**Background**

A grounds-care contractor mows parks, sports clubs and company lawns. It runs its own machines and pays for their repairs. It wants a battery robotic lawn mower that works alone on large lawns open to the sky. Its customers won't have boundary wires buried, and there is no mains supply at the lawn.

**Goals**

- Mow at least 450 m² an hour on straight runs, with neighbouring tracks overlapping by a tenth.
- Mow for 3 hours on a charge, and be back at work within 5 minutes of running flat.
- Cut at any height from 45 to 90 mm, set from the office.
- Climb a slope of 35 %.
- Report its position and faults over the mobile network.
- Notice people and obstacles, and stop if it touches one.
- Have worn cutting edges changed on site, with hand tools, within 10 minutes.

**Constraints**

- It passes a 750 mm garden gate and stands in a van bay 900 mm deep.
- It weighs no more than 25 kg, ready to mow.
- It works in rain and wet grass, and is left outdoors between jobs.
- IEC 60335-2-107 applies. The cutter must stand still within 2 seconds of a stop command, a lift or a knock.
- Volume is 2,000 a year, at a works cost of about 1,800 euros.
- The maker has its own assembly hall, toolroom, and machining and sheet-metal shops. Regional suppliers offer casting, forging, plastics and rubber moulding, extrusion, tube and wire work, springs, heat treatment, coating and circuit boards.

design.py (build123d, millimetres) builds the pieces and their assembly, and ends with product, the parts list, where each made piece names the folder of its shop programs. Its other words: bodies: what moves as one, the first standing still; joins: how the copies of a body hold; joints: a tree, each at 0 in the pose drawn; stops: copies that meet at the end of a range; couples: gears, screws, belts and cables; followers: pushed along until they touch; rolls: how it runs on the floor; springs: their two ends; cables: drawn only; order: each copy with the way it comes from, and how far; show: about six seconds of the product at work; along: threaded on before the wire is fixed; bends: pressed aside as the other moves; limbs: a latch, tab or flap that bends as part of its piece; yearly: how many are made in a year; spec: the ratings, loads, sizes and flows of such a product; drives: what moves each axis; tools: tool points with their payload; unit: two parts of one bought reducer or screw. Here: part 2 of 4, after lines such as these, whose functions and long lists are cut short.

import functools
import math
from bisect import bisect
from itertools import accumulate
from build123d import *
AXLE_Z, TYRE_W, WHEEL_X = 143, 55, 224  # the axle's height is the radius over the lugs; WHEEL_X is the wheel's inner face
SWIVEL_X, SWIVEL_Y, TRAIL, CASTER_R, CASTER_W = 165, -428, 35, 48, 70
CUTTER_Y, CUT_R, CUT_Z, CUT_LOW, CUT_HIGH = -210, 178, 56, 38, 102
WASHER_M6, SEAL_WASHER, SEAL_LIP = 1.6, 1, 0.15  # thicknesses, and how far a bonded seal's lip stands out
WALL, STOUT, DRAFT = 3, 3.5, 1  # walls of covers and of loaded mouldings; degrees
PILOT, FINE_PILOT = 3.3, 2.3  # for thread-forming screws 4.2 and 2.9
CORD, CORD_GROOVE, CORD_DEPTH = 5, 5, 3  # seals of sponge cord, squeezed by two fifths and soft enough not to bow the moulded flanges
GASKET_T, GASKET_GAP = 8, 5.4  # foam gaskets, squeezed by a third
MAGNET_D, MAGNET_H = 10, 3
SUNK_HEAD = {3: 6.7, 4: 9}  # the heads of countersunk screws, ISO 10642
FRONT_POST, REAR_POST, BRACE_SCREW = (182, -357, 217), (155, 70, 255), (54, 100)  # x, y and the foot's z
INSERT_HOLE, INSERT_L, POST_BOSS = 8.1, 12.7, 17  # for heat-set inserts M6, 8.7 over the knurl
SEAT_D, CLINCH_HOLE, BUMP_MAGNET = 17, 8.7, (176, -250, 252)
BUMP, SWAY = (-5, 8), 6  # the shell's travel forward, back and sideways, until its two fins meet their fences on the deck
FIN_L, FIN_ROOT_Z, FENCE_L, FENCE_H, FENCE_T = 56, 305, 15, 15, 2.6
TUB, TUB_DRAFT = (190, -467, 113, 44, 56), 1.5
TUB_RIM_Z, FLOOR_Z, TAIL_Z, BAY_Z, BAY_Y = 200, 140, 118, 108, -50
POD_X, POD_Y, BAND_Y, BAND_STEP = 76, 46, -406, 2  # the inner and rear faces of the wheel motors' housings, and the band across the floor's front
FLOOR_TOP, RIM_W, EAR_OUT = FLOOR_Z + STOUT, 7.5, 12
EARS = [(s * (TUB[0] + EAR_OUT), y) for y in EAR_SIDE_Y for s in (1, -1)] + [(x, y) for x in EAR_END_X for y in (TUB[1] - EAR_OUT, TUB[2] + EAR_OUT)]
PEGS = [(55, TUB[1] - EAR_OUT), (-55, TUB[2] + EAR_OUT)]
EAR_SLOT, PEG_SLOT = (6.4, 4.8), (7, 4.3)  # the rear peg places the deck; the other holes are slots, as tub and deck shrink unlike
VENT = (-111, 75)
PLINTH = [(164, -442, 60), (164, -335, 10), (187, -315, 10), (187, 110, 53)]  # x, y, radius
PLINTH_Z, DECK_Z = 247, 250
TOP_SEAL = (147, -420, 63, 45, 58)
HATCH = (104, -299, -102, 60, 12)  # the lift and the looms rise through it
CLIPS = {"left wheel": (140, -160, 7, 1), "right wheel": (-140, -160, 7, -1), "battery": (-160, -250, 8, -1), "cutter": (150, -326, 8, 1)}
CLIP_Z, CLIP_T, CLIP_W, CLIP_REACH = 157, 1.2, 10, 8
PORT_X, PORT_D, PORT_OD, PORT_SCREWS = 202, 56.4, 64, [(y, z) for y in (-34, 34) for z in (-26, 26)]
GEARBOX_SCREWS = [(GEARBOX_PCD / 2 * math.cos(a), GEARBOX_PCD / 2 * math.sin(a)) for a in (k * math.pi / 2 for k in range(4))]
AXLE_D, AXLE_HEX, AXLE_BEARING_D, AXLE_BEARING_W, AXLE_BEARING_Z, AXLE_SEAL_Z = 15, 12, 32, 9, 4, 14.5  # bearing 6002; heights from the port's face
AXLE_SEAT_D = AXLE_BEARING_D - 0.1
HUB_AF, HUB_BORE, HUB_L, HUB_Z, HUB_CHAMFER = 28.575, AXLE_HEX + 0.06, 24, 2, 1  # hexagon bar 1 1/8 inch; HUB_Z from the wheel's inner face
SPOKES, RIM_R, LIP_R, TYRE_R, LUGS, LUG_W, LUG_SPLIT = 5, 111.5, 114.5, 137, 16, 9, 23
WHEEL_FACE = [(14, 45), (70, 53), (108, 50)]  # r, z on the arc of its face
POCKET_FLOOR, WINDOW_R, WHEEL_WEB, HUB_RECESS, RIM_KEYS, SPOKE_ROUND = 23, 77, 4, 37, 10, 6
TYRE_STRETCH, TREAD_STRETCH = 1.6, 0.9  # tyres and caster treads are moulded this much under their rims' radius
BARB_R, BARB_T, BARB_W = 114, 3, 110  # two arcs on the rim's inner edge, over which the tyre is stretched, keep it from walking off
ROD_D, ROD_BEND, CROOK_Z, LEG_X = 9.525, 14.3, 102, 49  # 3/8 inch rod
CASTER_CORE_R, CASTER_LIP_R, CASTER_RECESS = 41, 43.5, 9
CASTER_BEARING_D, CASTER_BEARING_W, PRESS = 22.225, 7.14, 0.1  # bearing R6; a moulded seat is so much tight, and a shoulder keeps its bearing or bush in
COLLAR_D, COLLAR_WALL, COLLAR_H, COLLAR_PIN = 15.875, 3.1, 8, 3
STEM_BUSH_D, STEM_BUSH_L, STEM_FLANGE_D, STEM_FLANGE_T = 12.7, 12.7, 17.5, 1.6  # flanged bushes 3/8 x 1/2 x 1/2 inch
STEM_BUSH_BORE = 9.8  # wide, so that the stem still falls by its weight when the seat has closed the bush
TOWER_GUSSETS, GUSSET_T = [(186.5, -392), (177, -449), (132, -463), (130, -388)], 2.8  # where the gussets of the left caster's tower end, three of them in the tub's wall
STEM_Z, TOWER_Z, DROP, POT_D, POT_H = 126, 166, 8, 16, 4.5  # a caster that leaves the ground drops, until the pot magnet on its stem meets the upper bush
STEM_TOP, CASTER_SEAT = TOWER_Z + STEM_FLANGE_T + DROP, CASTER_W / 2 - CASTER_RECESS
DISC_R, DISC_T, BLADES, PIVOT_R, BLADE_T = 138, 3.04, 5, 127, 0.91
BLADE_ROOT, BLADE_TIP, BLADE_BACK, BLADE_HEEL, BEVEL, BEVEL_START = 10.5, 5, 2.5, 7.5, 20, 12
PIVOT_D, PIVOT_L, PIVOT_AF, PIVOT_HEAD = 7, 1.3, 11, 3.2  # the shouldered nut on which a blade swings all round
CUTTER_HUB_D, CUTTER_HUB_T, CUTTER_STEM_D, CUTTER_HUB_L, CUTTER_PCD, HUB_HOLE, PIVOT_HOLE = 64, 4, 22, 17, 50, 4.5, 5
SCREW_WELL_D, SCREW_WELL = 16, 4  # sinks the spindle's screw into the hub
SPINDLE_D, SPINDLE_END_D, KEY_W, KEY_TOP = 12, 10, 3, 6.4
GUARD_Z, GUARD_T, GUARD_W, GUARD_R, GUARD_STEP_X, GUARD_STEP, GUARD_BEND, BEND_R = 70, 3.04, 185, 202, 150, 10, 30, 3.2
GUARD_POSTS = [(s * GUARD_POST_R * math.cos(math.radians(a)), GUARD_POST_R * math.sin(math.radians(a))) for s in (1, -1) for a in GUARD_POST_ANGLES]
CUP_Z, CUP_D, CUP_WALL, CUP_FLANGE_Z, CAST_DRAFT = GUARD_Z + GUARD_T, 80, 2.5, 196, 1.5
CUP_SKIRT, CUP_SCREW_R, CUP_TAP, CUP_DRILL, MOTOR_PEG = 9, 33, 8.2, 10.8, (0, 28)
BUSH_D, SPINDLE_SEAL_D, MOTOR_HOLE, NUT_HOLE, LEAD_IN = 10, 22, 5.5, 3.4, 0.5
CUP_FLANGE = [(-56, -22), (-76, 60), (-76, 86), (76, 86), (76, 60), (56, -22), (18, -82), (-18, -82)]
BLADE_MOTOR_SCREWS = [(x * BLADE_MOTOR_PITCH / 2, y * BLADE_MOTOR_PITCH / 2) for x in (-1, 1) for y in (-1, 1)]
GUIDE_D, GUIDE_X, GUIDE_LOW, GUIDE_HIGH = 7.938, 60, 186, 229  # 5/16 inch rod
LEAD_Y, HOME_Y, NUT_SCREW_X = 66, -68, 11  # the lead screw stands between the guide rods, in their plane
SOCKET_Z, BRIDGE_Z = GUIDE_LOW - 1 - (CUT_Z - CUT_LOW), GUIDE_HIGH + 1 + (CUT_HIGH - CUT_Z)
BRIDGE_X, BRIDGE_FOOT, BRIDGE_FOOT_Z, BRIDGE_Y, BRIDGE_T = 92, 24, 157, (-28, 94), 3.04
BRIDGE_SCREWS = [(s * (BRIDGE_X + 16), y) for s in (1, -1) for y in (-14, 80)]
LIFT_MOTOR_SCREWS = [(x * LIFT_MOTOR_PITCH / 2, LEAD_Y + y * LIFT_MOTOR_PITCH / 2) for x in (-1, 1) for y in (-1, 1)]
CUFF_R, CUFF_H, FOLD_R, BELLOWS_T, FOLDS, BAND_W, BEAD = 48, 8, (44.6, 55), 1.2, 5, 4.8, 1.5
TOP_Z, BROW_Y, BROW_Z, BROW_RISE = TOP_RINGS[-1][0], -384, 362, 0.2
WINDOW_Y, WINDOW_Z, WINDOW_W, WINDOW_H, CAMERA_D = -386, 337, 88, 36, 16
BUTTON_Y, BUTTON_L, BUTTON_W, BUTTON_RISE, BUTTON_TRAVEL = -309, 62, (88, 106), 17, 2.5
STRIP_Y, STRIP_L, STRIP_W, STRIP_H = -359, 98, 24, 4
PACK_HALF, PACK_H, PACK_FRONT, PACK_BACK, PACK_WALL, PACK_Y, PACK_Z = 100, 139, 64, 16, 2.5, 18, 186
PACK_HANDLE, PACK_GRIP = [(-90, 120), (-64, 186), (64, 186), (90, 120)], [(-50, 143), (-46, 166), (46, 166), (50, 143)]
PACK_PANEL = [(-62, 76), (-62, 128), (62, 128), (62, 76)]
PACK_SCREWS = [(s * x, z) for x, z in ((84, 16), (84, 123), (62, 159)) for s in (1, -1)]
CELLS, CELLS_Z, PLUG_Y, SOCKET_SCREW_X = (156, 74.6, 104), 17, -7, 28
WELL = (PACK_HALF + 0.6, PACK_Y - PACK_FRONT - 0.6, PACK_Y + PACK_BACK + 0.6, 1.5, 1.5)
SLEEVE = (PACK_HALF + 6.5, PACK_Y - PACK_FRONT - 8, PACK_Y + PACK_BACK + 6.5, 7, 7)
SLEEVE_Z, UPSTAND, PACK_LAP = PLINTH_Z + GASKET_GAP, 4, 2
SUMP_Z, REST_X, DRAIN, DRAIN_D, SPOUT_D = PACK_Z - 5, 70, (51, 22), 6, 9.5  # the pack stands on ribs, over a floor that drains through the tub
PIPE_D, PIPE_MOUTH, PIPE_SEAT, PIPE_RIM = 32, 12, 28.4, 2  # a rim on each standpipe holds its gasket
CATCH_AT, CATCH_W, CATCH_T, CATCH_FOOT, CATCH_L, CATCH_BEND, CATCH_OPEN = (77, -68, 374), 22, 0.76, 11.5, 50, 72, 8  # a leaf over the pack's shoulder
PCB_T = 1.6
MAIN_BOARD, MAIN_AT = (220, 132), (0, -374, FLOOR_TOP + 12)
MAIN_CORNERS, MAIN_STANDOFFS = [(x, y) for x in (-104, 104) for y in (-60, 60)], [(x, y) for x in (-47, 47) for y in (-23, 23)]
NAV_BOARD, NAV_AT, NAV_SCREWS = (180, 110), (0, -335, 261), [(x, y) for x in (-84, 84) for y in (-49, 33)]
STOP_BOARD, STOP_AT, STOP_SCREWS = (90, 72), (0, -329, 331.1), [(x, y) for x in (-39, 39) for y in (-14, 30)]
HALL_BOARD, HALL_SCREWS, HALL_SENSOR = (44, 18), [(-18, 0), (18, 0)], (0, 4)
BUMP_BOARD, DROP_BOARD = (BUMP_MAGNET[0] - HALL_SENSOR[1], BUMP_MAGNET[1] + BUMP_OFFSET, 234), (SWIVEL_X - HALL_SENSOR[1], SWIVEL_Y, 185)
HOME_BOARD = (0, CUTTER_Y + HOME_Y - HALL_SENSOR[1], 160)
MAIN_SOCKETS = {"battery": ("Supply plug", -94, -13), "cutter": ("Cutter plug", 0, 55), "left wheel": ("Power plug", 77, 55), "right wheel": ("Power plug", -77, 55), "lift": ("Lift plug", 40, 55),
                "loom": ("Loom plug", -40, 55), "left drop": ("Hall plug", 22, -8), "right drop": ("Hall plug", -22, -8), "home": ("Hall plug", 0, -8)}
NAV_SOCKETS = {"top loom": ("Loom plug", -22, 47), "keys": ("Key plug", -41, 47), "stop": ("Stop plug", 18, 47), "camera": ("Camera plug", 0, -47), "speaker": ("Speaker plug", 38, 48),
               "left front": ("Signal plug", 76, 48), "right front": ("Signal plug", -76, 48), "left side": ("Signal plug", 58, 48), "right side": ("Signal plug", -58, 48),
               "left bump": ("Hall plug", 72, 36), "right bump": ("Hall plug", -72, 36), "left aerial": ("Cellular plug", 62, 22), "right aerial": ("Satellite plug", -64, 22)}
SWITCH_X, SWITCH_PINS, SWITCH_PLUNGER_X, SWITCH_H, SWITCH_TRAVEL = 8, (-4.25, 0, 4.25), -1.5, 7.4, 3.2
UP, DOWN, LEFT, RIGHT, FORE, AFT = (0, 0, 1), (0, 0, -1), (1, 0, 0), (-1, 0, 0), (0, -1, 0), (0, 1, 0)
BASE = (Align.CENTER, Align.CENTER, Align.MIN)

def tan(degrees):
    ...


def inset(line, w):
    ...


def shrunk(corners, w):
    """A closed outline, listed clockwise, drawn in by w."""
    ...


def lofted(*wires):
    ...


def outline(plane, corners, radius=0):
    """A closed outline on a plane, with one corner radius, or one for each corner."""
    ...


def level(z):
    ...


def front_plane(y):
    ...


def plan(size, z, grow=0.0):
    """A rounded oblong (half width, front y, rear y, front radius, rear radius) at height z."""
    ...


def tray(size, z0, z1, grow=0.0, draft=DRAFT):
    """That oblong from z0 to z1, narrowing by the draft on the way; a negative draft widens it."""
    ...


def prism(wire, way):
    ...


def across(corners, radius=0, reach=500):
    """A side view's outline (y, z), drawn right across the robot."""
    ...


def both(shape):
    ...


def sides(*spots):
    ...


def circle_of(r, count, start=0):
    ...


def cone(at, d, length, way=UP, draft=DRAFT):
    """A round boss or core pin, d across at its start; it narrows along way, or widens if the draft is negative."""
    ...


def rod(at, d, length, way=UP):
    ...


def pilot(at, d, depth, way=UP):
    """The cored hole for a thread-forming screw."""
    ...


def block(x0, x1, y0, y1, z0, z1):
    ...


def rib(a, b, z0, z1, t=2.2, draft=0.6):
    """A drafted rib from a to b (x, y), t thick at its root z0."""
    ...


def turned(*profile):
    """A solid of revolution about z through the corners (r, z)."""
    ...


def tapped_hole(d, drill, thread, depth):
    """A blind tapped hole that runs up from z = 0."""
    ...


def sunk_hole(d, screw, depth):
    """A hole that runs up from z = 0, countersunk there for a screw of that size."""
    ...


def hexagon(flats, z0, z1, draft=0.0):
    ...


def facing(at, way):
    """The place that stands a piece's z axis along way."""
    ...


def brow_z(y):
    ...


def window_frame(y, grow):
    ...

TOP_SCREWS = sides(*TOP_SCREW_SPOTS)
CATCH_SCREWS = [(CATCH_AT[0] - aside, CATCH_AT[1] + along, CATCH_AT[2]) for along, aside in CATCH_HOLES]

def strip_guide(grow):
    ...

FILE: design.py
def make_light_strip():
    slope = Plane((0, STRIP_Y, brow_z(STRIP_Y)), x_dir=LEFT, z_dir=(0, -BROW_RISE, 1))
    with BuildPart() as strip:
        with BuildSketch(level(brow_z(STRIP_Y) - 5)):
            with Locations((0, STRIP_Y)):
                RectangleRounded(STRIP_L, STRIP_W, 10)
        extrude(amount=14, taper=2)
        split(bisect_by=slope.offset(STRIP_H), keep=Keep.BOTTOM)
        split(bisect_by=slope, keep=Keep.TOP)
        fillet(strip.faces().filter_by(slope).sort_by(Axis.Z)[-1].edges(), 1.5)
        add(strip_guide(0))  # leads the light up from the LEDs
    return strip.part


def make_window():
    with BuildPart() as window:
        add(lofted(window_frame(WINDOW_Y, -0.2), window_frame(WINDOW_Y - 5, -0.1)))
        add(lofted(window_frame(WINDOW_Y - 2, -2.4), window_frame(WINDOW_Y - 6, -2)), mode=Mode.SUBTRACT)
    return window.part


# ---- The battery
def pack_form(plane_y, depth, corners, radius, w):
    """Part of a case half: an outline that runs from plane_y to depth, with draft from the parting (y = 0)."""
    way = math.copysign(1, depth)
    return lofted(*[outline(front_plane(y), shrunk(corners, g := w + abs(y) * tan(0.6)), radius - g) for y in (plane_y - way * w, depth - way * w)])


def pack_body(depth, w=0.0):
    way = math.copysign(1, depth)
    body = pack_form(0, depth, [(-PACK_HALF, 0), (-PACK_HALF, PACK_H), (PACK_HALF, PACK_H), (PACK_HALF, 0)], 9, w)
    body = body.fuse(pack_form(0, way * (PACK_BACK - 1), PACK_HANDLE, 12, w))
    if depth < 0:
        body = body.fuse(pack_form(depth + 10, depth - 6, PACK_PANEL, 8, w))
    return body.cut(lofted(*[outline(front_plane(way * y), shrunk(PACK_GRIP, -(g := w + y * tan(DRAFT))), 7 + g) for y in (-5, 20)]))


def pack_towers(w):
    return [cone((x, -WALL + w, z), 7 + 1.8 * w, 80, FORE, -0.6) for x, z in PACK_SCREWS]


def plug_notch():
    return block(-17.2, 17.2, 2 * PLUG_Y - 0.2, 1, -1, 4)


def pack_lap(w, depth):
    """The cover's tongue, or the rebate for it in the case"""
    return pack_body(-PACK_FRONT, w) & block(-200, 200, -depth, 0, -10, 200)


@functools.cache
def make_battery_case():
    half, foot, top = CELLS[0] / 2 + 1.3, CELLS_Z - 1.3, CELLS_Z + CELLS[2] + 1.3
    # ribs that stand on the front wall and hold the cells
    stays = [((s * x0, z0), (s * x1, z1)) for s in (1, -1) for x0, z0, x1, z1 in ((half, 45, half, 95), (25, foot, 70, foot), (64, top, 76, top))]
    with BuildPart() as case:
        add(pack_body(-PACK_FRONT))
        room = pack_body(-PACK_FRONT, PACK_WALL).cut(*pack_towers(WALL))
        add(room.cut(*[rib(a, b, PACK_FRONT - 1, PACK_FRONT - 20).rotate(Axis.X, 90) for a, b in stays]), mode=Mode.SUBTRACT)
        add([*pack_towers(0), *[rod((x, 0, z), 3.3, WALL, FORE) for x, z in PACK_SCREWS], plug_notch(), pack_lap(PACK_WALL / 2, PACK_LAP + 0.2).cut(*pack_towers(WALL))], mode=Mode.SUBTRACT)
    return case.part


@functools.cache
def make_battery_cover():
    with BuildPart() as cover:
        add([pack_body(PACK_BACK), pack_lap(PACK_WALL / 2 + 0.1, PACK_LAP) - plug_notch()])
        add(pack_body(PACK_BACK, PACK_WALL).cut(*[cone((x, 0, z), 6.4, 20, AFT, -0.6) for x, z in PACK_SCREWS]), mode=Mode.SUBTRACT)
        add([pilot((x, 0, z), FINE_PILOT, 12, AFT) for x, z in PACK_SCREWS], mode=Mode.SUBTRACT)
    return cover.part


CATCH_SIDE = [(CATCH_FOOT, 0), (CATCH_FOOT + CATCH_L * math.cos(math.radians(CATCH_BEND)), -CATCH_L * math.sin(math.radians(CATCH_BEND)))]


def make_battery_catch():
    """The pack pushes it aside on its way in; a finger presses it forward to let the pack out"""
    x, y, z = CATCH_AT
    line = [(y + along, z + down) for along, down in [(0, 0), *CATCH_SIDE]]
    with BuildPart() as catch:
        add(prism(outline(Plane.YZ.offset(x - CATCH_W / 2), [*line, *inset(line, CATCH_T)[::-1]], (0, BEND_R, 0, 0, BEND_R + CATCH_T, 0)), (CATCH_W, 0, 0)))
        add([rod(at, 3.2, CATCH_T) for at in CATCH_SCREWS], mode=Mode.SUBTRACT)
    return catch.part


# ---- The chassis
def tub_body(w=0.0):
    floor = [(-600, FLOOR_Z + BAND_STEP), (BAND_Y - 3, FLOOR_Z + BAND_STEP), (BAND_Y, FLOOR_Z), (BAY_Y - 1 + w, FLOOR_Z)]
    step = across([(-600, 0), *[(y, z + w) for y, z in floor], (BAY_Y + 3 + w, 0)], (0, 0, 0, 0, 6 + w, 0))
    hull, deep = [tray(TUB, TUB_RIM_Z + w, z + w, w * tan(TUB_DRAFT) - w, TUB_DRAFT) for z in (TAIL_Z, BAY_Z)]
    hull, deep = [body.fillet(9 - w, body.faces().sort_by(Axis.Z)[0].edges()) for body in (hull, deep)]
    pod = lofted(*[outline(level(z), shrunk([(POD_X, -100), (POD_X, POD_Y), (300, POD_Y), (300, -100)], g + w), (0, 12 - g - w, 0, 0)) for z, g in ((BAY_Z - 1, 3), (TAIL_Z + 12, -3))])
    return hull.fuse(*[deep & side for side in both(pod)]) - step


def port_bore():
    return cone((PORT_X, 0, AXLE_Z), PORT_D + 0.4, 22, RIGHT, 0.5)


def motor_port():
    """The ring, bosses and ribs that carry the left gearmotor."""
    reach = PORT_X - TUB[0] + 4.5
    ring_and_bosses = [cone((PORT_X, y, AXLE_Z + z), d, reach, RIGHT, -DRAFT) for y, z, d in [(0, 0, PORT_OD)] + [(y, z, 9) for y, z in PORT_SCREWS]]
    ribs = [facing((PORT_X - reach, 0, AXLE_Z), LEFT) * rib((0, 0), at, 0, reach - 1, 2.8) for at in PORT_SCREWS]
    return ring_and_bosses[0].fuse(*ring_and_bosses[1:], *ribs).cut(*[pilot((PORT_X, y, AXLE_Z + z), PILOT, 14, RIGHT) for y, z in PORT_SCREWS])


SWIVELS = sides((SWIVEL_X, SWIVEL_Y))
GUIDES, DRAINS = sides((GUIDE_X, CUTTER_Y + LEAD_Y)), sides(DRAIN)
CLIP_SCREWS = [(x + side * (d / 2 + CLIP_REACH), y) for x, y, d, side in CLIPS.values()]


SOCKET_Y, SOCKET_SEAT_Z, SOCKET_FLANGE = PACK_Y + PLUG_Y, SUMP_Z - WALL - GASKET_GAP, 3
SOCKET, SOCKET_SCREWS = (15, SOCKET_Y - 6, SOCKET_Y + 6, 1, 1), sides((SOCKET_SCREW_X, SOCKET_Y))
BUMP_SCREWS, DROP_SCREWS = [[(x, y + along) for x, y, _ in sides(at) for along, _ in HALL_SCREWS] for at in (BUMP_BOARD, DROP_BOARD)]


def stem_bore(x, y):
    """Seats for a caster's two bushes, with a room for grease between them."""
    r, seat = (STEM_BUSH_D - PRESS) / 2, STEM_BUSH_L - STEM_FLANGE_T + 0.3
    return Pos(x, y) * turned((0, STEM_Z), (r + LEAD_IN, STEM_Z), (r, STEM_Z + LEAD_IN), (r, STEM_Z + seat), (r - 0.5, STEM_Z + seat), (r - 0.6, FLOOR_Z + BAND_STEP + STOUT / 2),
                              (r - 0.45, TOWER_Z - seat), (r, TOWER_Z - seat), (r, TOWER_Z - LEAD_IN), (r + LEAD_IN, TOWER_Z), (0, TOWER_Z))


def tower_gussets(waist):
    """They run out from the left caster's tower above and below the floor, and take a kerb's blow into the walls"""
    low, high = STEM_Z + 1, TOWER_Z - 1
    taper = Pos(*SWIVELS[0]) * turned((0, low), (12, low), (56, FLOOR_Z), (56, FLOOR_TOP + 8), (26, high), (0, high))
    return [rib(SWIVELS[0], end, waist, z, GUSSET_T) & taper for end in TOWER_GUSSETS for z in (TOWER_Z, STEM_Z)]


def on_rim(shape, spots):
    """A copy of shape at each of those spots round the tub's rim, with its x pointing outward."""
    return [Pos(x, y, TUB_RIM_Z) * Rot(0, 0, 90 - math.copysign(90, x) if abs(x) > TUB[0] else math.copysign(90, y)) * shape for x, y in spots]


def lug(root, tip, height):
    """The plate that ties an ear to the rim."""
    corners = [(3 - EAR_OUT, -root / 2), (3 - EAR_OUT, root / 2), (0, tip / 2), (0, -tip / 2)]
    return lofted(*[outline(level(z), shrunk(corners, abs(z) * tan(DRAFT))) for z in (0, height)])


def standpipe(at, w=0.0):
    """Leads the water from the battery's well out through the floor"""
    top = SOCKET_SEAT_Z - w if w else SOCKET_SEAT_Z + PIPE_RIM
    return cone((*at, top), PIPE_D - 2 * w, top - TAIL_Z, DOWN, -0.6)


def guide_socket(at, play):
    """One socket is a slot, so that the rods take the spacing of the cup's bushes."""
    rings = [(z, GUIDE_D + 0.06 + 2 * (z - FLOOR_TOP) * tan(0.3)) for z in (FLOOR_TOP, SOCKET_Z)]
    return lofted(*[Pos(*at, z) * (SlotCenterToCenter(2 * play, d, mode=Mode.PRIVATE) if play else Circle(d / 2, mode=Mode.PRIVATE)).wire() for z, d in rings])


GUIDE_SOCKETS = [guide_socket(at, play) for at, play in zip(GUIDES, (0, 0.3))]


@functools.cache
def make_tub():
    root, tail, socket_z, waist = FLOOR_TOP - 1, TAIL_Z + STOUT - 1, SOCKET_SEAT_Z - SOCKET_FLANGE, FLOOR_Z + BAND_STEP + 1
    # bosses for the lift's bridge, the leads' clips, the main board, the Hall boards and the battery's socket: x, y, foot, top, pilot, its depth
    bosses = [(x, CUTTER_Y + y, root, BRIDGE_FOOT_Z, PILOT, 13.5) for x, y in BRIDGE_SCREWS] + [(*at, root, CLIP_Z, PILOT, 13.5) for at in CLIP_SCREWS]
    bosses += [(x, MAIN_AT[1] + y, root, MAIN_AT[2], FINE_PILOT, 10) for x, y in MAIN_CORNERS] + [(x, HOME_BOARD[1], root, HOME_BOARD[2], FINE_PILOT, 16.5) for x, _ in HALL_SCREWS]
    bosses += [(*at, root, DROP_BOARD[2], FINE_PILOT, 20) for at in DROP_SCREWS] + [(*at, tail, socket_z, FINE_PILOT, 20) for at in SOCKET_SCREWS]
    inner, guide_y, drop_x = TUB[0] - STOUT, GUIDES[0][1], DROP_BOARD[0]
    ribs = [((-inner, y), (inner, y)) for y in (-298, -92)] + [((s * 130, TUB[1] + STOUT), (s * 130, BAY_Y - 8)) for s in (1, -1)]
    ribs += [((s * x0, y0), (s * x1, y1)) for s in (1, -1) for x0, y0, x1, y1 in ((130, SWIVEL_Y, SWIVEL_X, SWIVEL_Y), (drop_x, SWIVEL_Y, drop_x, -298), (GUIDE_X, guide_y, inner, guide_y), (GUIDE_X, guide_y, GUIDE_X, -92))]
    stays = [rib(*DROP_SCREWS[k:k + 2], root, TOWER_Z - 4, 2.4) for k in (0, 2)] + [rib(a, b, tail, socket_z - 12, 2.6) for a, b in zip(SOCKET_SCREWS, DRAINS)]
    ear = cone((0, 0, 0), 10, 17, DOWN).fuse(lug(20, 9, -4), *[rib((-EAR_OUT - 2, y), (0, y), 0, -16, 2.4) for y in (-3.2, 3.2)])  # two gussets take each screw's pull into the wall
    with BuildPart() as tub:
        add([tub_body(), tray(TUB, TUB_RIM_Z, TUB_RIM_Z - CORD_DEPTH - WALL, RIM_W), *both(motor_port())])
        add(on_rim(ear, EARS) + on_rim(cone((0, 0, 0), 11, 4, DOWN) + lug(20, 10, -4), PEGS))
        add([tub_body(STOUT), tray(TUB, TUB_RIM_Z - CORD_DEPTH, TUB_RIM_Z, CORD_GROOVE, -DRAFT) - tray(TUB, TUB_RIM_Z - CORD_DEPTH, TUB_RIM_Z)], mode=Mode.SUBTRACT)
        add([rib(a, b, root, FLOOR_TOP + 8) for a, b in ribs] + [cone((x, y, foot), d + 5.4, top - foot, UP, 0.6) for x, y, foot, top, d, _ in bosses] + stays + [standpipe(at) for at in DRAINS])
        add([cone((*at, root), 14, SOCKET_Z - root) for at in GUIDES] + [cone((0, CUTTER_Y, root), 2 * CUFF_R + 0.1, CUFF_H + 1, UP, 0.5)] + [cone((*at, TUB_RIM_Z), 4, 5) for at in PEGS])
        add([cone((*at, waist), STEM_BUSH_D + 8, length, way, 0.6) for at in SWIVELS for way, length in ((UP, TOWER_Z - waist), (DOWN, waist - STEM_Z))])
        add([side for gusset in tower_gussets(waist) for side in both(gusset)])
        add([*both(port_bore()), *[stem_bore(*at) for at in SWIVELS], cone((0, CUTTER_Y, FLOOR_Z), 2 * CUFF_R - 5.5, 15), rod((*VENT, TAIL_Z), 12.3, STOUT)], mode=Mode.SUBTRACT)
        add([room for at in DRAINS for room in (standpipe(at, STOUT), rod((*at, SOCKET_SEAT_Z), PIPE_MOUTH, STOUT, DOWN), rod((*at, SOCKET_SEAT_Z), PIPE_SEAT, PIPE_RIM))], mode=Mode.SUBTRACT)
        add([pilot((x, y, top), d, depth, DOWN) for x, y, _, top, d, depth in bosses] + [pilot((*at, TUB_RIM_Z), PILOT, 14.5, DOWN) for at in EARS], mode=Mode.SUBTRACT)
        add(GUIDE_SOCKETS + [rod((x, MAIN_AT[1] + y, FLOOR_Z), 3.4, STOUT) for x, y in MAIN_STANDOFFS], mode=Mode.SUBTRACT)
    return tub.part


def plinth(w):
    corners = [(-x, y) for x, y, _ in PLINTH] + [(x, y) for x, y, _ in PLINTH[::-1]]
    radii = [(r, -1 if k == 1 else 1) for k, (_, _, r) in enumerate(PLINTH)]
    return lofted(*[outline(level(z), shrunk(corners, g := w + (z - TUB_RIM_Z) * tan(DRAFT)), [r - way * g for r, way in radii + radii[::-1]]) for z in (TUB_RIM_Z + 1 - w, PLINTH_Z - w)])


def well(w):
    return tray(WELL, SUMP_Z - w, DECK_Z + 20, w, -0.6)


def fence(way, travel):
    """Three walls round one end of the shell's left fin, which meets the middle one after that travel."""
    (x, y, _), root, top, side = BUMP_MAGNET, PLINTH_Z - 1, PLINTH_Z + FENCE_H, SWAY + 1 + FENCE_T / 2
    y += travel + way * (FIN_L / 2 - (FIN_ROOT_Z - root) * tan(0.6) + FENCE_T / 2)
    return [rib((x - side, y), (x + side, y), root, top, FENCE_T), *[rib((x + s * side, y + way * FENCE_T / 2), (x + s * side, y - way * FENCE_L), root, top, FENCE_T) for s in (1, -1)]]


POSTS = sides(FRONT_POST, REAR_POST)


@functools.cache
def make_deck():
    """The tub's lid, with the battery's well"""
    under, root, mouth = PLINTH_Z - STOUT, PLINTH_Z - 1, SLEEVE_Z - 0.4
    with BuildPart() as deck:
        add([tray(TUB, TUB_RIM_Z, TUB_RIM_Z + STOUT, RIM_W), plinth(0), *on_rim(cone((0, 0, 0), 14, STOUT) + lug(34, 13, STOUT), EARS + PEGS)])
        add([plinth(STOUT), *both(block(TUB[0] + EAR_OUT + 5.5, 300, -500, 200, 0, 300))], mode=Mode.SUBTRACT)
        add([well(WALL) & block(-200, 200, -200, 200, 0, root), tray(WELL, root, mouth, WALL + 0.7, 0.6), tray(HATCH, root, DECK_Z + 8, WALL)])
        add(tray(TOP_SEAL, root, DECK_Z, CORD_GROOVE / 2 + 2) - tray(TOP_SEAL, root, DECK_Z, -CORD_GROOVE / 2 - 2, -DRAFT))
        add([cone((*at, root), 10.5, length, way) for at in TOP_SCREWS for way, length in ((UP, DECK_Z - root), (DOWN, 13))])
        add([cone((x, y, start), POST_BOSS, z - start) for x, y, z in POSTS for start in [root if z > root else TUB_RIM_Z + 1]] + [cone((x, y, root), POST_BOSS, 8, DOWN) for x, y, _ in sides(REAR_POST)])
        add([cone((x, NAV_AT[1] + y, root), 7.4, NAV_AT[2] - root) for x, y in NAV_SCREWS] + [cone((*at, root), 7.4, root - BUMP_BOARD[2] - PCB_T, DOWN) for at in BUMP_SCREWS])
        add([side for way, travel in zip((-1, 1), BUMP) for wall in fence(way, travel) for side in both(wall)] + [cone((*at, SUMP_Z - 1), SPOUT_D, 12, DOWN) for at in DRAINS])
        add([rib((-PLINTH[-1][0] + 2, y), (PLINTH[-1][0] - 2, y), root, under - 9) for y in (-78, -305)])
        add([well(0), tray(WELL, mouth - 2, mouth + 0.2, 0.6, -40), tray(HATCH, under - 1, DECK_Z + 9, 0, -DRAFT)], mode=Mode.SUBTRACT)
        add([tray(SOCKET, SUMP_Z - 1, PACK_Z, WALL + 0.5), *both(rib((REST_X, WELL[1] + 6), (REST_X, WELL[2] - 6), SUMP_Z - 1, PACK_Z))])
        add([tray(SOCKET, PACK_Z, SUMP_Z - WALL, 0.3, -5), *[cone((*at, SUMP_Z), DRAIN_D, 14, DOWN) for at in DRAINS]], mode=Mode.SUBTRACT)
        add(tray(TOP_SEAL, PLINTH_Z, DECK_Z, CORD_GROOVE / 2, -DRAFT) - tray(TOP_SEAL, PLINTH_Z, DECK_Z, -CORD_GROOVE / 2), mode=Mode.SUBTRACT)
        with BuildSketch(level(TUB_RIM_Z)):
            for spots, size in ((EARS, EAR_SLOT), (PEGS[:1], PEG_SLOT)):
                with Locations(*spots):
                    SlotOverall(*size, rotation=90)
            with Locations(PEGS[1]):
                Circle(PEG_SLOT[1] / 2)
        extrude(amount=STOUT, mode=Mode.SUBTRACT)
        add([pilot((*at, DECK_Z), PILOT, 14.5, DOWN) for at in TOP_SCREWS] + [pilot((x, NAV_AT[1] + y, NAV_AT[2]), FINE_PILOT, 14, DOWN) for x, y in NAV_SCREWS], mode=Mode.SUBTRACT)
        add([pilot((*at, BUMP_BOARD[2] + PCB_T), FINE_PILOT, 8.6) for at in BUMP_SCREWS] + [rod(at, INSERT_HOLE, INSERT_L + 1.3, DOWN) for at in POSTS], mode=Mode.SUBTRACT)
    return deck.part


def grown(size, by):
    return (size[0] + by, size[1] - by, size[2] + by, size[3] + by)


BAY_GASKET, SOCKET_GASKET = (grown(SLEEVE, 6.5), grown(WELL, WALL + 1)), (grown(SOCKET, GASKET_T + 0.5), grown(SOCKET, 0))


def gasket(outer, inner):
    with BuildPart() as foam:
        with BuildSketch():
            for (half, front, rear, r), mode in ((outer, Mode.ADD), (inner, Mode.SUBTRACT)):
                with Locations((0, (front + rear) / 2)):
                    RectangleRounded(2 * half, rear - front, r, mode=mode)
        extrude(amount=GASKET_T)
    return foam.part


def make_bay_gasket():
    """Between the deck and the foot of the battery's shaft"""
    return gasket(*BAY_GASKET)


def make_socket_gasket():
    """Between the battery's socket and the floor of its well"""
    return gasket(*SOCKET_GASKET)


DRAIN_GASKET = [(r, -r, r, r) for r in (PIPE_SEAT / 2 - 0.2, SPOUT_D / 2 + 0.5)]


def make_drain_gasket():
    """Between a standpipe and the floor of the battery's well, round its spout"""
    with BuildPart() as foam:
        Cylinder(DRAIN_GASKET[0][0], GASKET_T, align=BASE)
        Hole(DRAIN_GASKET[1][0])
    return foam.part


def cord_seal(size, grow):
    with BuildPart() as cord:
        path = plan(size, 0, grow)
        with BuildSketch(Plane(path @ 0, z_dir=path % 0)):
            Circle(CORD / 2)
        sweep(path=path)
    return cord.part


# ---- Wheel drives
def make_motor_flange():
    """Carries a gearmotor, its outer bearing and its lip seal; z runs outward from the port's face"""
    (y, z), top, seat, shoulder = PORT_SCREWS[-1], AXLE_SEAL_Z + 7.5, AXLE_SEAT_D / 2, AXLE_BEARING_Z + AXLE_BEARING_W
    with BuildPart() as flange:
        with BuildSketch():
            RectangleRounded(2 * y + 17, 2 * z + 19, 8)
        extrude(amount=9, taper=DRAFT)
        with BuildSketch(level(STOUT)):
            RectangleRounded(2 * y + 12, 2 * z + 14, 5.5)
        extrude(amount=6, taper=-DRAFT, mode=Mode.SUBTRACT)
        add(turned((0, 1), (19.4, 1), (19.2, AXLE_SEAL_Z), (16.4, AXLE_SEAL_Z + 2), (16.2, top), (0, top)))
        add([rib((0, 0), at, 1, 9) for at in circle_of(35, 4, 45)])
        add(turned((0, 0), (seat + 0.55, 0), (seat + 0.3, AXLE_BEARING_Z), (seat, AXLE_BEARING_Z + 1), (seat, shoulder), (12, shoulder),
                   (12, AXLE_SEAL_Z), (13, AXLE_SEAL_Z), (13, top - 0.5), (13.3, top), (0, top)), mode=Mode.SUBTRACT)
        add(turned((28.7, 0), (31.4, 0), (31.35, 1.5), (28.75, 1.5)), mode=Mode.SUBTRACT)  # for an O-ring 58 x 2
        with Locations(*PORT_SCREWS, *GEARBOX_SCREWS):
            Cylinder(2.3, STOUT, align=BASE, mode=Mode.SUBTRACT)
    return flange.part


def make_wheel_hub():
    """Takes the torque from the shaft's hexagon to the wheel's"""
    corner = HUB_AF / math.sqrt(3)
    with BuildPart() as hub:
        with BuildSketch():
            RegularPolygon(HUB_AF / 2, 6, major_radius=False)
            RegularPolygon(HUB_BORE / 2, 6, major_radius=False, mode=Mode.SUBTRACT)
        extrude(amount=HUB_L)
        add(turned((0, 0), (corner + 1, 0), (corner + 1, HUB_L - HUB_CHAMFER - 1), (corner - HUB_CHAMFER, HUB_L), (0, HUB_L)), mode=Mode.INTERSECT)
    return hub.part

def wheel_pockets(w):
    """The five hollows between the spokes."""
    def wedge(z, apex, r):
        return outline(level(z), shrunk([(apex, 0), (150, (150 - apex) * tan(35)), (150, (apex - 150) * tan(35))], -w), (r + w, 0, 0))

    pocket = lofted(wedge(POCKET_FLOOR - w, 41, 13), wedge(TYRE_W + 5, 18, 15)) & cone((0, 0, 0), 2 * (RIM_R - 3.7 + w), 70, UP, -0.7)
    return [pocket.rotate(Axis.Z, 360 * (k + 0.5) / SPOKES) for k in range(SPOKES)]


def wheel_body(w=0.0):
    face = [(r, z - w) for r, z in WHEEL_FACE[:-1]] + [(RIM_R - 0.2 - 1.15 * w if w else RIM_R - 2, WHEEL_FACE[-1][1] - w)]
    rim = [(RIM_R + 0.35 - 1.15 * w, -1), (0, -1)] if w else [(RIM_R - 1, TYRE_W + 1), (LIP_R - 0.1, TYRE_W + 1), (LIP_R, TYRE_W - 2), (RIM_R + 0.5, TYRE_W - 2), (RIM_R, 0), (0, 0)]
    with BuildPart() as body:
        with BuildSketch(Plane.XZ):
            with BuildLine():
                ThreePointArc(*face)
                Polyline(face[-1], *rim, (0, face[0][1]), face[0])
            make_face()
        revolve()
        add([*wheel_pockets(w), cone((0, 0, HUB_Z + HUB_L + WHEEL_WEB * (1 - w / WALL)), HUB_RECESS + 2 * w, 40, UP, -3)], mode=Mode.SUBTRACT)
        if not w:
            spokes = body.faces().filter_by(GeomType.REVOLUTION).sort_by(SortBy.AREA)[-1]
            fillet([edge for edge in spokes.edges() if HUB_RECESS * 0.6 < math.hypot((edge @ 0.5).X, (edge @ 0.5).Y) < RIM_R - 8], SPOKE_ROUND)
    return body.part


def rim_keys(root, grow=0.0):
    return [rib((root, 0), (RIM_R + 2.5 + grow, 0), TYRE_W - 2, -grow, 3.4 + 2 * grow).rotate(Axis.Z, 360 * k / RIM_KEYS) for k in range(RIM_KEYS)]


@functools.cache
def make_drive_wheel():
    web = HUB_Z + HUB_L
    with BuildPart() as wheel:
        add(wheel_body())
        spokes = [rib((0, 0), at, TYRE_W - 3, POCKET_FLOOR - WALL) for at in circle_of(52, SPOKES, 180 / SPOKES)]
        add(wheel_body(WALL).cut(hexagon(HUB_AF + 7, web + 1, HUB_Z, 0.6), *spokes), mode=Mode.SUBTRACT)
        add(rim_keys(RIM_R - 1))
        barb = turned((RIM_R - 1, 0), (RIM_R + 0.5, 0), (BARB_R, BARB_T - 1), (BARB_R, BARB_T), (RIM_R - 1, BARB_T))
        add(both(barb & block(0, LIP_R, -BARB_W / 2, BARB_W / 2, 0, BARB_T)))
        with BuildSketch(level(POCKET_FLOOR - WALL)):
            with PolarLocations(0, SPOKES, 180 / SPOKES):
                Polygon((43, 0), (150, -107 * tan(35)), (150, 107 * tan(35)), align=None)
            Circle(RIM_R - 5, mode=Mode.INTERSECT)
            Circle(WINDOW_R, mode=Mode.SUBTRACT)
            with Locations(*[at for turn in (-9, 0, 9) for at in circle_of(WINDOW_R - 10, SPOKES, 180 / SPOKES + turn)]):
                Circle(1.6)
        extrude(amount=WALL, mode=Mode.SUBTRACT)
        add([hexagon(HUB_AF + 0.1, web, 0, -0.5), rod((0, 0, web), 8.6, WHEEL_WEB)], mode=Mode.SUBTRACT)
    return wheel.part


@functools.cache
def make_tyre():
    bore, rebate = RIM_R - TYRE_STRETCH, BARB_T + 0.2
    with BuildPart() as tyre:
        with BuildSketch(Plane.XZ) as section:
            Polygon((bore, rebate), (LIP_R + 0.2, rebate), (LIP_R + 0.2, 0), (TYRE_R, 0), (TYRE_R, TYRE_W), (LIP_R + 0.2, TYRE_W), (LIP_R + 0.2, TYRE_W - 2), (bore + 0.5, TYRE_W - 2), align=None)
            fillet(section.vertices().group_by(Axis.X)[-1], 4)
        revolve()
        for z0, z1, turn in ((LUG_SPLIT, TYRE_W, 0), (0, LUG_SPLIT, 180 / LUGS)):  # two staggered rows of lugs
            with BuildSketch(level(z0 + 3 * (z0 == 0))):
                with PolarLocations(0, LUGS, turn):
                    Polygon((TYRE_R - 3, -LUG_W / 2 - 2), (AXLE_Z, 1 - LUG_W / 2), (AXLE_Z, LUG_W / 2 - 1), (TYRE_R - 3, LUG_W / 2 + 2), align=None)
            extrude(amount=z1 - z0 - 3)
        hollows = [cone((*at, 0), 13, TYRE_W - 7, UP, 1.5) for at in circle_of((RIM_R + TYRE_R) / 2 + 1, 4 * RIM_KEYS, 45 / RIM_KEYS)]
        add([*rim_keys(bore - 1, 0.1), *hollows], mode=Mode.SUBTRACT)
    return tyre.part


# ---- Casters
AXLE_END, COLLAR_Z = CASTER_SEAT - 0.3, STEM_Z - STEM_FLANGE_T - COLLAR_H
ROD_PATH = [(0, 0, STEM_TOP), (0, 0, CROOK_Z), (LEG_X, 0, CROOK_Z), (LEG_X, TRAIL, CASTER_R), (-AXLE_END, TRAIL, CASTER_R)]
ROD_TAPS = [(ROD_PATH[0], DOWN, 3, 2.5, 8, 11), (ROD_PATH[-1], LEFT, 5, 4.2, 12, 16)]  # where, which way, thread, drill and the depths of both
ROD_PINS = [((CASTER_SEAT + COLLAR_H / 2, TRAIL, CASTER_R), AFT), ((0, 0, COLLAR_Z + COLLAR_H / 2), LEFT)]  # each lies where the rod is bent least by its load


def make_caster_rod():
    """Of cold-drawn rod."""
    with BuildPart() as crook:
        with BuildLine():
            FilletPolyline(*ROD_PATH, radius=ROD_BEND)
        with BuildSketch(level(ROD_PATH[0][2])):
            Circle(ROD_D / 2)
        sweep()
        add([facing(at, way) * tapped_hole(*sizes) for at, way, *sizes in ROD_TAPS], mode=Mode.SUBTRACT)
        add([rod(Vector(at) - Vector(way) * ROD_D, COLLAR_PIN, 2 * ROD_D, way) for at, way in ROD_PINS], mode=Mode.SUBTRACT)
    return crook.part


def make_collar():
    """Pinned to the rod: one takes the pull of the axle's screw, the other the mower's weight"""
    with BuildPart() as collar:
        Cylinder(COLLAR_D / 2, COLLAR_H, align=BASE)
        Hole(COLLAR_D / 2 - COLLAR_WALL)
        add(rod((-COLLAR_D, 0, COLLAR_H / 2), COLLAR_PIN, 2 * COLLAR_D, LEFT), mode=Mode.SUBTRACT)
    return collar.part


def make_caster_half():
    """z runs from the wheel's middle to its face."""
    face, r, seat, bore = CASTER_W / 2, CASTER_CORE_R, CASTER_SEAT - CASTER_BEARING_W, (CASTER_BEARING_D - PRESS) / 2
    with BuildPart() as half:
        add(turned((r - 0.3, 0), (r, face - 2.5), (CASTER_LIP_R, face - 2.5), (CASTER_LIP_R - 0.05, face), (20, face), (19.5, face - 0.6), (11.7, face - 0.6), (11.3, face - 1), (bore, CASTER_SEAT), (bore, seat),
                   (9.3, seat), (9.3, seat - 2.5), (13.8, seat - 2.5), (14.05, face - WALL), (r - 2.8, face - WALL), (r - 2.5, 0)))
        add([rib(a, b, face - 2, seat - 1, 1.8) for a, b in zip(circle_of(12.5, 6), circle_of(r - 1.5, 6))])
    return half.part


def make_caster_tread():
    edge, bore = CASTER_W / 2 - 2.5, CASTER_CORE_R - TREAD_STRETCH
    with BuildPart() as tread:
        with BuildSketch(Plane.XZ):
            with BuildLine():
                Polyline((CASTER_LIP_R + 1.5, edge), (bore, edge), (bore - 0.3, 0), (bore, -edge), (CASTER_LIP_R + 1.5, -edge))
                ThreePointArc((CASTER_LIP_R + 1.5, edge), (CASTER_R, 0), (CASTER_LIP_R + 1.5, -edge))
            make_face()
        revolve()
    return tread.part


SPACER_D, SPACER_WALL, SPACER_L = 12.7, 1.2, 2 * (CASTER_SEAT - CASTER_BEARING_W)


def make_spacer():
    """Between a caster's two bearings"""
    with BuildPart() as spacer:
        Cylinder(SPACER_D / 2, SPACER_L, align=BASE)
        Hole(SPACER_D / 2 - SPACER_WALL)
    return spacer.part


# ---- Lift and cutter, drawn about the spindle
CUP_TOP = CUP_FLANGE_Z + STOUT
CUP_FLOOR, SEAL_Z = CUP_Z + CUP_SKIRT + STOUT, CUP_Z - 5.5
CUP_GUIDES, NUT_SCREWS, CUP_SCREWS = sides((GUIDE_X, LEAD_Y)), sides((NUT_SCREW_X, LEAD_Y)), circle_of(CUP_SCREW_R, 4)


def cup_body(w=0.0):
    z = CUP_FLOOR - STOUT * (1 - w / CUP_WALL) if w else CUP_Z
    body = cone((0, 0, z), CUP_D - 2 * w + 2 * (z - CUP_Z) * tan(DRAFT), CUP_TOP - z - 1 + 5 * w, UP, -DRAFT)
    return body.fillet(1.5, body.faces().sort_by(Axis.Z)[0].edges()) if w else body


def reamed(at, d, z0, z1):
    """A bore with a lead-in at each end."""
    r = d / 2
    return Pos(*at) * turned((0, z0), (r + LEAD_IN, z0), (r, z0 + LEAD_IN), (r, z1 - LEAD_IN), (r + LEAD_IN, z1), (0, z1))


@functools.cache
def make_motor_cup():
    """Holds the blade motor, leads its heat down its skirt to the guard, and rides on the guide rods"""
    under = CUP_Z + CUP_SKIRT
    with BuildPart() as cup:
        add([cup_body(), lofted(*[outline(level(z), shrunk(CUP_FLANGE, g), 10 - g) for z, g in ((CUP_FLANGE_Z, 0), (CUP_TOP + 10, 0.4))])])
        add([lofted(*[outline(level(z), shrunk(CUP_FLANGE, g), 10 - g) for z, g in ((CUP_TOP, 3.1), (CUP_TOP + 11, 2.5))]), cone((0, 0, CUP_Z), CUP_D - 2 * CUP_WALL, CUP_SKIRT, UP, 3)], mode=Mode.SUBTRACT)
        add([cone((0, 0, under), 29, under - SEAL_Z, DOWN, 2), *[cone((*at, under), 11.5, CUP_SKIRT, DOWN, 3) for at in CUP_SCREWS]])
        add(cone((0, 0, CUP_FLANGE_Z), 2 * CUFF_R + 0.2, CUFF_H, DOWN, CAST_DRAFT) - cone((0, 0, CUP_FLANGE_Z), 2 * CUFF_R - 5.5, CUFF_H, DOWN, -2 * CAST_DRAFT))
        add([*[rib((0, 0), at, CUP_TOP - 1, CUP_TOP + 9, 3, 2 * CAST_DRAFT) for at in CUP_GUIDES], cone((0, HOME_Y, CUP_FLANGE_Z), 14.5, MAGNET_H, DOWN, 2 * CAST_DRAFT)])
        add([cone((*at, CUP_FLANGE_Z + 1), 17.4, length, way, CAST_DRAFT) for at in CUP_GUIDES for way, length in ((UP, GUIDE_HIGH - CUP_FLANGE_Z - 1), (DOWN, CUP_FLANGE_Z + 1 - GUIDE_LOW))])
        add([cup_body(CUP_WALL), cone((0, LEAD_Y, CUP_FLANGE_Z), 14.2, STOUT, UP, -5), cone((0, HOME_Y, CUP_FLANGE_Z), MAGNET_D + 0.1, MAGNET_H, DOWN, -5)], mode=Mode.SUBTRACT)
        for z in (under, CUP_FLANGE_Z, CUP_TOP):
            fillet([edge for edge in cup.edges().filter_by_position(Axis.Z, z - 0.01, z + 0.01) if edge.is_interior], 0.8)
        add(cone((*MOTOR_PEG, CUP_FLOOR), 4, 2.5, UP, 5))  # clocks the motor
        add([reamed((0, 0), SPINDLE_SEAL_D, SEAL_Z, CUP_FLOOR), *[reamed(at, BUSH_D, GUIDE_LOW, GUIDE_HIGH) for at in CUP_GUIDES]], mode=Mode.SUBTRACT)
        add([Pos(*at, CUP_Z) * tapped_hole(5, 4.2, CUP_TAP, CUP_DRILL) for at in CUP_SCREWS], mode=Mode.SUBTRACT)
        add([rod((*at, under), MOTOR_HOLE, STOUT) for at in BLADE_MOTOR_SCREWS] + [rod((*at, CUP_FLANGE_Z), NUT_HOLE, STOUT) for at in NUT_SCREWS], mode=Mode.SUBTRACT)
    return cup.part


def bellows_line():
    """The inside of the bellows, from the tub's floor up to the cup's flange; its folds are 104 long, and the lift draws them out to 81"""
    low, high, cuff = FLOOR_TOP + CUFF_H + 1, CUP_FLANGE_Z - CUFF_H - 1, CUFF_R - 0.1
    folds = [(FOLD_R[k % 2], low + (high - low) * k / (2 * FOLDS)) for k in range(1, 2 * FOLDS)]
    return [(cuff, FLOOR_TOP), (cuff, low), *folds, (cuff, high), (cuff, CUP_FLANGE_Z)]


def make_bellows():
    with BuildPart() as bellows:
        with BuildSketch(Plane.XZ):
            Polygon(*inset(bellows_line(), -BELLOWS_T), *bellows_line()[::-1], align=None)
            with Locations(*[(CUFF_R + BELLOWS_T + 0.3, z) for z in (FLOOR_TOP + BAND_W + BEAD / 2, CUP_FLANGE_Z - BAND_W - BEAD / 2)]):
                Rectangle(BEAD, BEAD)  # beads that keep the bands on the cuffs
        revolve()
    return bellows.part


GUIDE_L, GUIDE_TAP, GUIDE_DRILL, TOMMY_D, TOMMY_Z = BRIDGE_Z - FLOOR_TOP, 10, 14, 3, 10


def make_guide_rod():
    """A pin in its cross hole holds it while its screw is tightened"""
    with BuildPart() as guide:
        Cylinder(GUIDE_D / 2, GUIDE_L, align=BASE)
        chamfer(guide.edges().filter_by(GeomType.CIRCLE), 0.5)
        add([facing((0, 0, GUIDE_L), DOWN) * tapped_hole(4, 3.3, GUIDE_TAP, GUIDE_DRILL), rod((-GUIDE_D, 0, TOMMY_Z), TOMMY_D, 2 * GUIDE_D, LEFT)], mode=Mode.SUBTRACT)
    return guide.part


def folded(side, t, y0, y1):
    """Sheet of thickness t from y0 to y1, bent at BEND_R; side gives the corners (x, z) of its underside, from the middle out."""
    line = [(-x, z) for x, z in side[::-1]] + side
    turns = [(b[0] - a[0]) * (c[1] - b[1]) - (b[1] - a[1]) * (c[0] - b[0]) > 0 for a, b, c in zip(line, line[1:], line[2:])]
    radii = [0, *[BEND_R + t * up for up in turns], 0, 0, *[BEND_R + t * (not up) for up in turns[::-1]], 0]
    return prism(outline(front_plane(y0), [*line, *inset(line, t)[::-1]], radii), (0, y1 - y0, 0))


BRIDGE_HOLES = [(0, LEAD_Y, 12.4), *[(*at, 3.4) for at in LIFT_MOTOR_SCREWS], *[(*at, 4.5) for at in CUP_GUIDES]]
BRIDGE_SIDE, FOOT_HOLE = [(BRIDGE_X - BRIDGE_T, BRIDGE_Z), (BRIDGE_X - BRIDGE_T, BRIDGE_FOOT_Z), (BRIDGE_X + BRIDGE_FOOT, BRIDGE_FOOT_Z)], 4.8


def make_lift_bridge():
    """Holds the tops of the guide rods and the lift motor"""
    with BuildPart() as bridge:
        add(folded(BRIDGE_SIDE, BRIDGE_T, *BRIDGE_Y))
        add([rod((x, y, BRIDGE_Z), d, BRIDGE_T) for x, y, d in BRIDGE_HOLES] + [rod((*at, BRIDGE_FOOT_Z), FOOT_HOLE, BRIDGE_T) for at in BRIDGE_SCREWS], mode=Mode.SUBTRACT)
    return bridge.part


GUARD_HOLES = [(0, 0, 30), *[(*at, 5.5) for at in CUP_SCREWS], *[(*at, 4.5) for at in GUARD_POSTS]]
GUARD_SIDE = [(GUARD_STEP_X, GUARD_Z), (GUARD_STEP_X + GUARD_STEP / tan(GUARD_BEND), GUARD_Z + GUARD_STEP), (GUARD_R + 5, GUARD_Z + GUARD_STEP)]


def make_guard():
    with BuildPart() as guard:
        add(folded(GUARD_SIDE, GUARD_T, -GUARD_W / 2, GUARD_W / 2))
        Cylinder(GUARD_R, 200, mode=Mode.INTERSECT)
        add([rod((x, y, GUARD_Z), d, 20) for x, y, d in GUARD_HOLES], mode=Mode.SUBTRACT)
    return guard.part


def disc_blank():
    with BuildSketch() as blank:
        Circle(DISC_R)
        Circle(CUTTER_STEM_D / 2 + 0.1, mode=Mode.SUBTRACT)
        with PolarLocations(CUTTER_PCD / 2, BLADES):
            Circle(HUB_HOLE / 2, mode=Mode.SUBTRACT)
    return blank.sketch


def make_disc():
    with BuildPart() as disc:
        extrude(disc_blank(), DISC_T)
        with PolarLocations(PIVOT_R, BLADES):
            add(sunk_hole(PIVOT_HOLE, 4, DISC_T), mode=Mode.SUBTRACT)
    return disc.part


def make_cutter_hub():
    with BuildPart() as hub:
        Cylinder(CUTTER_HUB_D / 2, CUTTER_HUB_T, align=BASE)
        Cylinder(CUTTER_STEM_D / 2, CUTTER_HUB_L, align=BASE)
        rims = hub.edges().filter_by(GeomType.CIRCLE).group_by(Axis.Z)
        chamfer(rims[0] + rims[-1], 0.5)
        Hole(SPINDLE_END_D / 2)
        Cylinder(SCREW_WELL_D / 2, SCREW_WELL, align=BASE, mode=Mode.SUBTRACT)
        add(block(0, KEY_TOP, -KEY_W / 2, KEY_W / 2, 0, CUTTER_HUB_L), mode=Mode.SUBTRACT)  # DIN 6885 keyway
        with PolarLocations(CUTTER_PCD / 2, BLADES):
            add(sunk_hole(HUB_HOLE, 4, CUTTER_HUB_T), mode=Mode.SUBTRACT)
    return hub.part


BLADE_L = CUT_R - PIVOT_R
BLADE_EDGE = [(BEVEL_START, BLADE_ROOT + (BLADE_TIP - BLADE_ROOT) * (BEVEL_START + BLADE_BACK) / (BLADE_L + BLADE_BACK)), (BLADE_L, BLADE_TIP)]


def blade_blank():
    with BuildSketch() as blank:
        add(Face(outline(Plane.XY, [(-BLADE_BACK, -BLADE_ROOT), (BLADE_L, -BLADE_TIP), (BLADE_L, BLADE_TIP), (-BLADE_BACK, BLADE_ROOT)], 0.6)))
        Circle(BLADE_HEEL)
        Circle(PIVOT_D / 2 + 0.15, mode=Mode.SUBTRACT)
    return blank.sketch


def make_blade():
    with BuildPart() as blade:
        extrude(blade_blank(), BLADE_T)
        a, b = Vector(BLADE_EDGE[0]), Vector(BLADE_EDGE[1])
        way = (b - a).normalized()
        with BuildSketch(Plane(a, x_dir=(way.Y, -way.X, 0), z_dir=-way), mode=Mode.PRIVATE) as wedge:
            Polygon((0, 0), (4, 4 * tan(BEVEL)), (-1, 2), (-1, 0), align=None)
        bevel = extrude(wedge.sketch, BLADE_L, dir=way, mode=Mode.SUBTRACT)
        add(bevel.mirror(Plane.XZ), mode=Mode.SUBTRACT)
    return blade.part


def make_pivot_nut():
    """Its shoulder is clamped to the disc, and leaves the blade free"""
    with BuildPart() as body:
        Cylinder(PIVOT_D / 2, PIVOT_L, align=BASE)
        with BuildSketch(level(PIVOT_L)):
            RegularPolygon(PIVOT_AF / 2, 6, major_radius=False)
        extrude(amount=PIVOT_HEAD)
        Hole(2)
    return body.part


# ---- Bare boards
def board(size, screws, pins=()):
    with BuildPart() as pcb:
        with BuildSketch():
            RectangleRounded(*size, 2)
            for x, y, d in [(*at, 3.2) for at in screws] + list(pins):
                with Locations((x, y)):
                    Circle(d / 2, mode=Mode.SUBTRACT)
        extrude(amount=PCB_T)
    return pcb.part


SWITCHES = [(s * SWITCH_X, BUTTON_Y - STOP_AT[1]) for s in (1, -1)]
# the larger holes, about their header's middle: the supply header's pins and pegs, the fuse holder's peg, and a coaxial jack's legs
SUPPLY_HOLES = [*[(x, y, 1.8) for x in (-5.7, 0, 5.7) for y in (-2.85, 2.85)], *sides((10.9, 3.2, 3)), (0, -21, 2.4)]
JACK_HOLES = sides((2.54, 2.54, 1.7), (2.54, -2.54, 1.7))


def holes_of(header, holes):
    return [(header[1] + x, header[2] + y, d) for x, y, d in holes]


def make_main_board():
    return board(MAIN_BOARD, MAIN_CORNERS + MAIN_STANDOFFS, holes_of(MAIN_SOCKETS["battery"], SUPPLY_HOLES))


def make_navigation_board():
    return board(NAV_BOARD, NAV_SCREWS, holes_of(NAV_SOCKETS["left aerial"], JACK_HOLES) + holes_of(NAV_SOCKETS["right aerial"], [*JACK_HOLES, (0, 0, 1.5)]))


def make_stop_board():
    return board(STOP_BOARD, STOP_SCREWS, [(x + dx, y, 1.5) for x, y in SWITCHES for dx in SWITCH_PINS])


def make_hall_board():
    return board(HALL_BOARD, HALL_SCREWS)


# ---- Standard parts and bought units
def headed(d, length, head, high, point, socket):
    """A screw with a domed head; socket is the hexagon's size, or 0 for a cross."""
    with BuildPart() as screw:
        add(turned((0, -length), (d / 2 - point[0], -length), (d / 2, point[1] - length), (d / 2, 0), (head / 2, 0), (head / 2, high * (0.15 if socket else 0.55)),
                   *([(head * 0.4, high * 0.62)] if socket else []), (head * (0.22 if socket else 0.32), high), (0, high)))
        with BuildSketch(level(high)):
            if socket:
                RegularPolygon(socket / 2, 6, major_radius=False)
            else:
                Rectangle(head * 0.5, head * 0.12)
                Rectangle(head * 0.12, head * 0.5)
        extrude(amount=-0.55 * high, mode=Mode.SUBTRACT)
    return screw.part


@functools.cache
def tapping(d, length):
    return headed(d, length, *{4.2: (8, 3.5), 2.9: (5.5, 2.4)}[d], (0.4 * d, 0.8 * d), 0)


@functools.cache
def button_screw(d, length):
    head, high, socket = {3: (5.7, 1.65, 2), 4: (7.6, 2.2, 2.5), 5: (9.5, 2.75, 3), 6: (10.5, 3.3, 4), 8: (14, 4.4, 5)}[d]
    return headed(d, length, head, high, (0.1 * d, 0.1 * d), socket)


def cap_screw(d, length, head, socket):
    with BuildPart() as screw:
        add(turned((0, -length), (0.4 * d, -length), (d / 2, 0.1 * d - length), (d / 2, 0), (head / 2, 0), (head / 2, d - 0.4), (head / 2 - 0.4, d), (0, d)))
        add(hexagon(socket, 0.5 * d, d), mode=Mode.SUBTRACT)
    return screw.part


@functools.cache
def sunk_screw(d, length):
    head = SUNK_HEAD[d] / 2
    with BuildPart() as screw:
        add(turned((0, -length), (0.4 * d, -length), (d / 2, 0.1 * d - length), (d / 2, d / 2 - head), (head, 0), (0, 0)))
        add(hexagon(d / 2 + 0.5, -0.4 * d, 0), mode=Mode.SUBTRACT)
    return screw.part


def nut(d, flats, high, crown=(), depth=20):
    with BuildPart() as body:
        add(hexagon(flats, 0, high))
        add(turned((0, 0), (flats / 2, 0), (flats * 0.58, 0.06 * flats), (flats * 0.58, high - 0.06 * flats), (flats / 2, high), (0, high)), mode=Mode.INTERSECT)
        if crown:
            add(turned((0, high), *crown, (0, crown[-1][1])))
        add(rod((0, 0, 0), d, depth), mode=Mode.SUBTRACT)
    return body.part


def make_dome_nut():
    with BuildPart() as body:
        add([nut(6, 10, 4.8), rod((0, 0, 4.8), 9.5, 2.45)])
        with Locations((0, 0, 7.25)):
            Sphere(4.75, arc_size1=0, align=BASE)
        add(rod((0, 0, 0), 6, 8), mode=Mode.SUBTRACT)
    return body.part


def sleeve_of(bore, d, high):
    """A washer, insert, ring or band that stands on z = 0."""
    with BuildPart() as body:
        Cylinder(d / 2, high, align=BASE)
        Hole(bore / 2)
    return body.part


def bonded_seal(bore, web, outer):
    """The steel ring, and the rubber lip inside it."""
    r, w, low, high = bore / 2, web / 2 - 0.01, -SEAL_LIP, SEAL_WASHER + SEAL_LIP
    a, b = r + (w - r) / 4, r + (w - r) / 2
    return sleeve_of(web, outer, SEAL_WASHER), revolved((r, 0.3), (a, low), (b, low), (w, 0), (w, SEAL_WASHER), (b, high), (a, high), (r, SEAL_WASHER - 0.3))


def revolved(*profile):
    with BuildPart() as body:
        add(turned(*profile))
    return body.part


def sealed_ring(bore, lip, d, width):
    """A ball bearing's outer ring, with its two seals, which lie a little below its faces."""
    return revolved((lip / 2, 0.4), (bore / 2, 0.4), (bore / 2, 0), (d / 2, 0), (d / 2, width), (bore / 2, width), (bore / 2, width - 0.4), (lip / 2, width - 0.4))


def pin_of(d, length, lead):
    return revolved((0, 0), (d / 2 - lead, 0), (d / 2, lead), (d / 2, length - lead), (d / 2 - lead, length), (0, length))


def make_spring_pin():
    with BuildPart() as pin:
        Cylinder(COLLAR_PIN / 2, 16)
        chamfer(pin.edges().filter_by(GeomType.CIRCLE), 0.3)
        Hole(COLLAR_PIN / 2 - 0.6)
        add(block(-0.18, 0.18, 0, COLLAR_PIN, -8, 8), mode=Mode.SUBTRACT)
    return pin.part


def make_clip(d):
    """A P-clip: the lead runs along y, the screw stands at +x."""
    r, screw, legs = d / 2 + CLIP_T, d / 2 + CLIP_REACH, 2 * CLIP_T
    with BuildPart() as clip:
        add([rod((0, -CLIP_W / 2, r), 2 * r, CLIP_W, AFT), block(0, screw + 5, -CLIP_W / 2, CLIP_W / 2, 0, legs)])
        add([rod((0, -CLIP_W / 2, r), d, CLIP_W, AFT), rod((screw, 0, 0), 4.4, legs)], mode=Mode.SUBTRACT)
    return clip.part


def o_ring(bore, cord):
    with BuildPart() as body:
        Torus((bore + cord) / 2, cord / 2)
    return body.part


def shaft_seal(d, outer):
    r, h = d / 2, (outer - d) / 2
    return revolved(*[(r + a * h, 7 * b) for a, b in ((0.93, 0), (1, 0.1), (1, 0.9), (0.93, 1), (0.72, 1), (0.72, 0.28), (0.4, 0.28), (0.45, 0.9), (0.3, 0.95), (-0.05, 0.72), (0.27, 0.28), (0.29, 0))])


def make_stem_bush():
    r, end = STEM_BUSH_BORE / 2, STEM_FLANGE_T - STEM_BUSH_L
    return revolved((r, end), (STEM_BUSH_D / 2 - 0.4, end), (STEM_BUSH_D / 2, end + 0.8), (STEM_BUSH_D / 2, 0), (STEM_FLANGE_D / 2, 0), (STEM_FLANGE_D / 2, STEM_FLANGE_T), (r + 0.3, STEM_FLANGE_T), (r, STEM_FLANGE_T - 0.3))


def make_pot_magnet():
    with BuildPart() as pot:
        Cylinder(POT_D / 2, POT_H, align=BASE)
        add(facing((0, 0, POT_H), DOWN) * sunk_hole(3.5, 3, POT_H), mode=Mode.SUBTRACT)
    return pot.part


def make_standoff(d, flats, length, depth):
    with BuildPart() as post:
        Cylinder(0.59 * flats, length, align=BASE)
        chamfer(post.edges().filter_by(GeomType.CIRCLE), 0.08 * flats)
        with BuildSketch():
            RegularPolygon(flats / 2, 6, major_radius=False, rotation=30)
        extrude(amount=length, mode=Mode.INTERSECT)
        with Locations((0, 0, 0), (0, 0, length - depth)):
            Cylinder(d / 2, depth, align=BASE, mode=Mode.SUBTRACT)
    return post.part
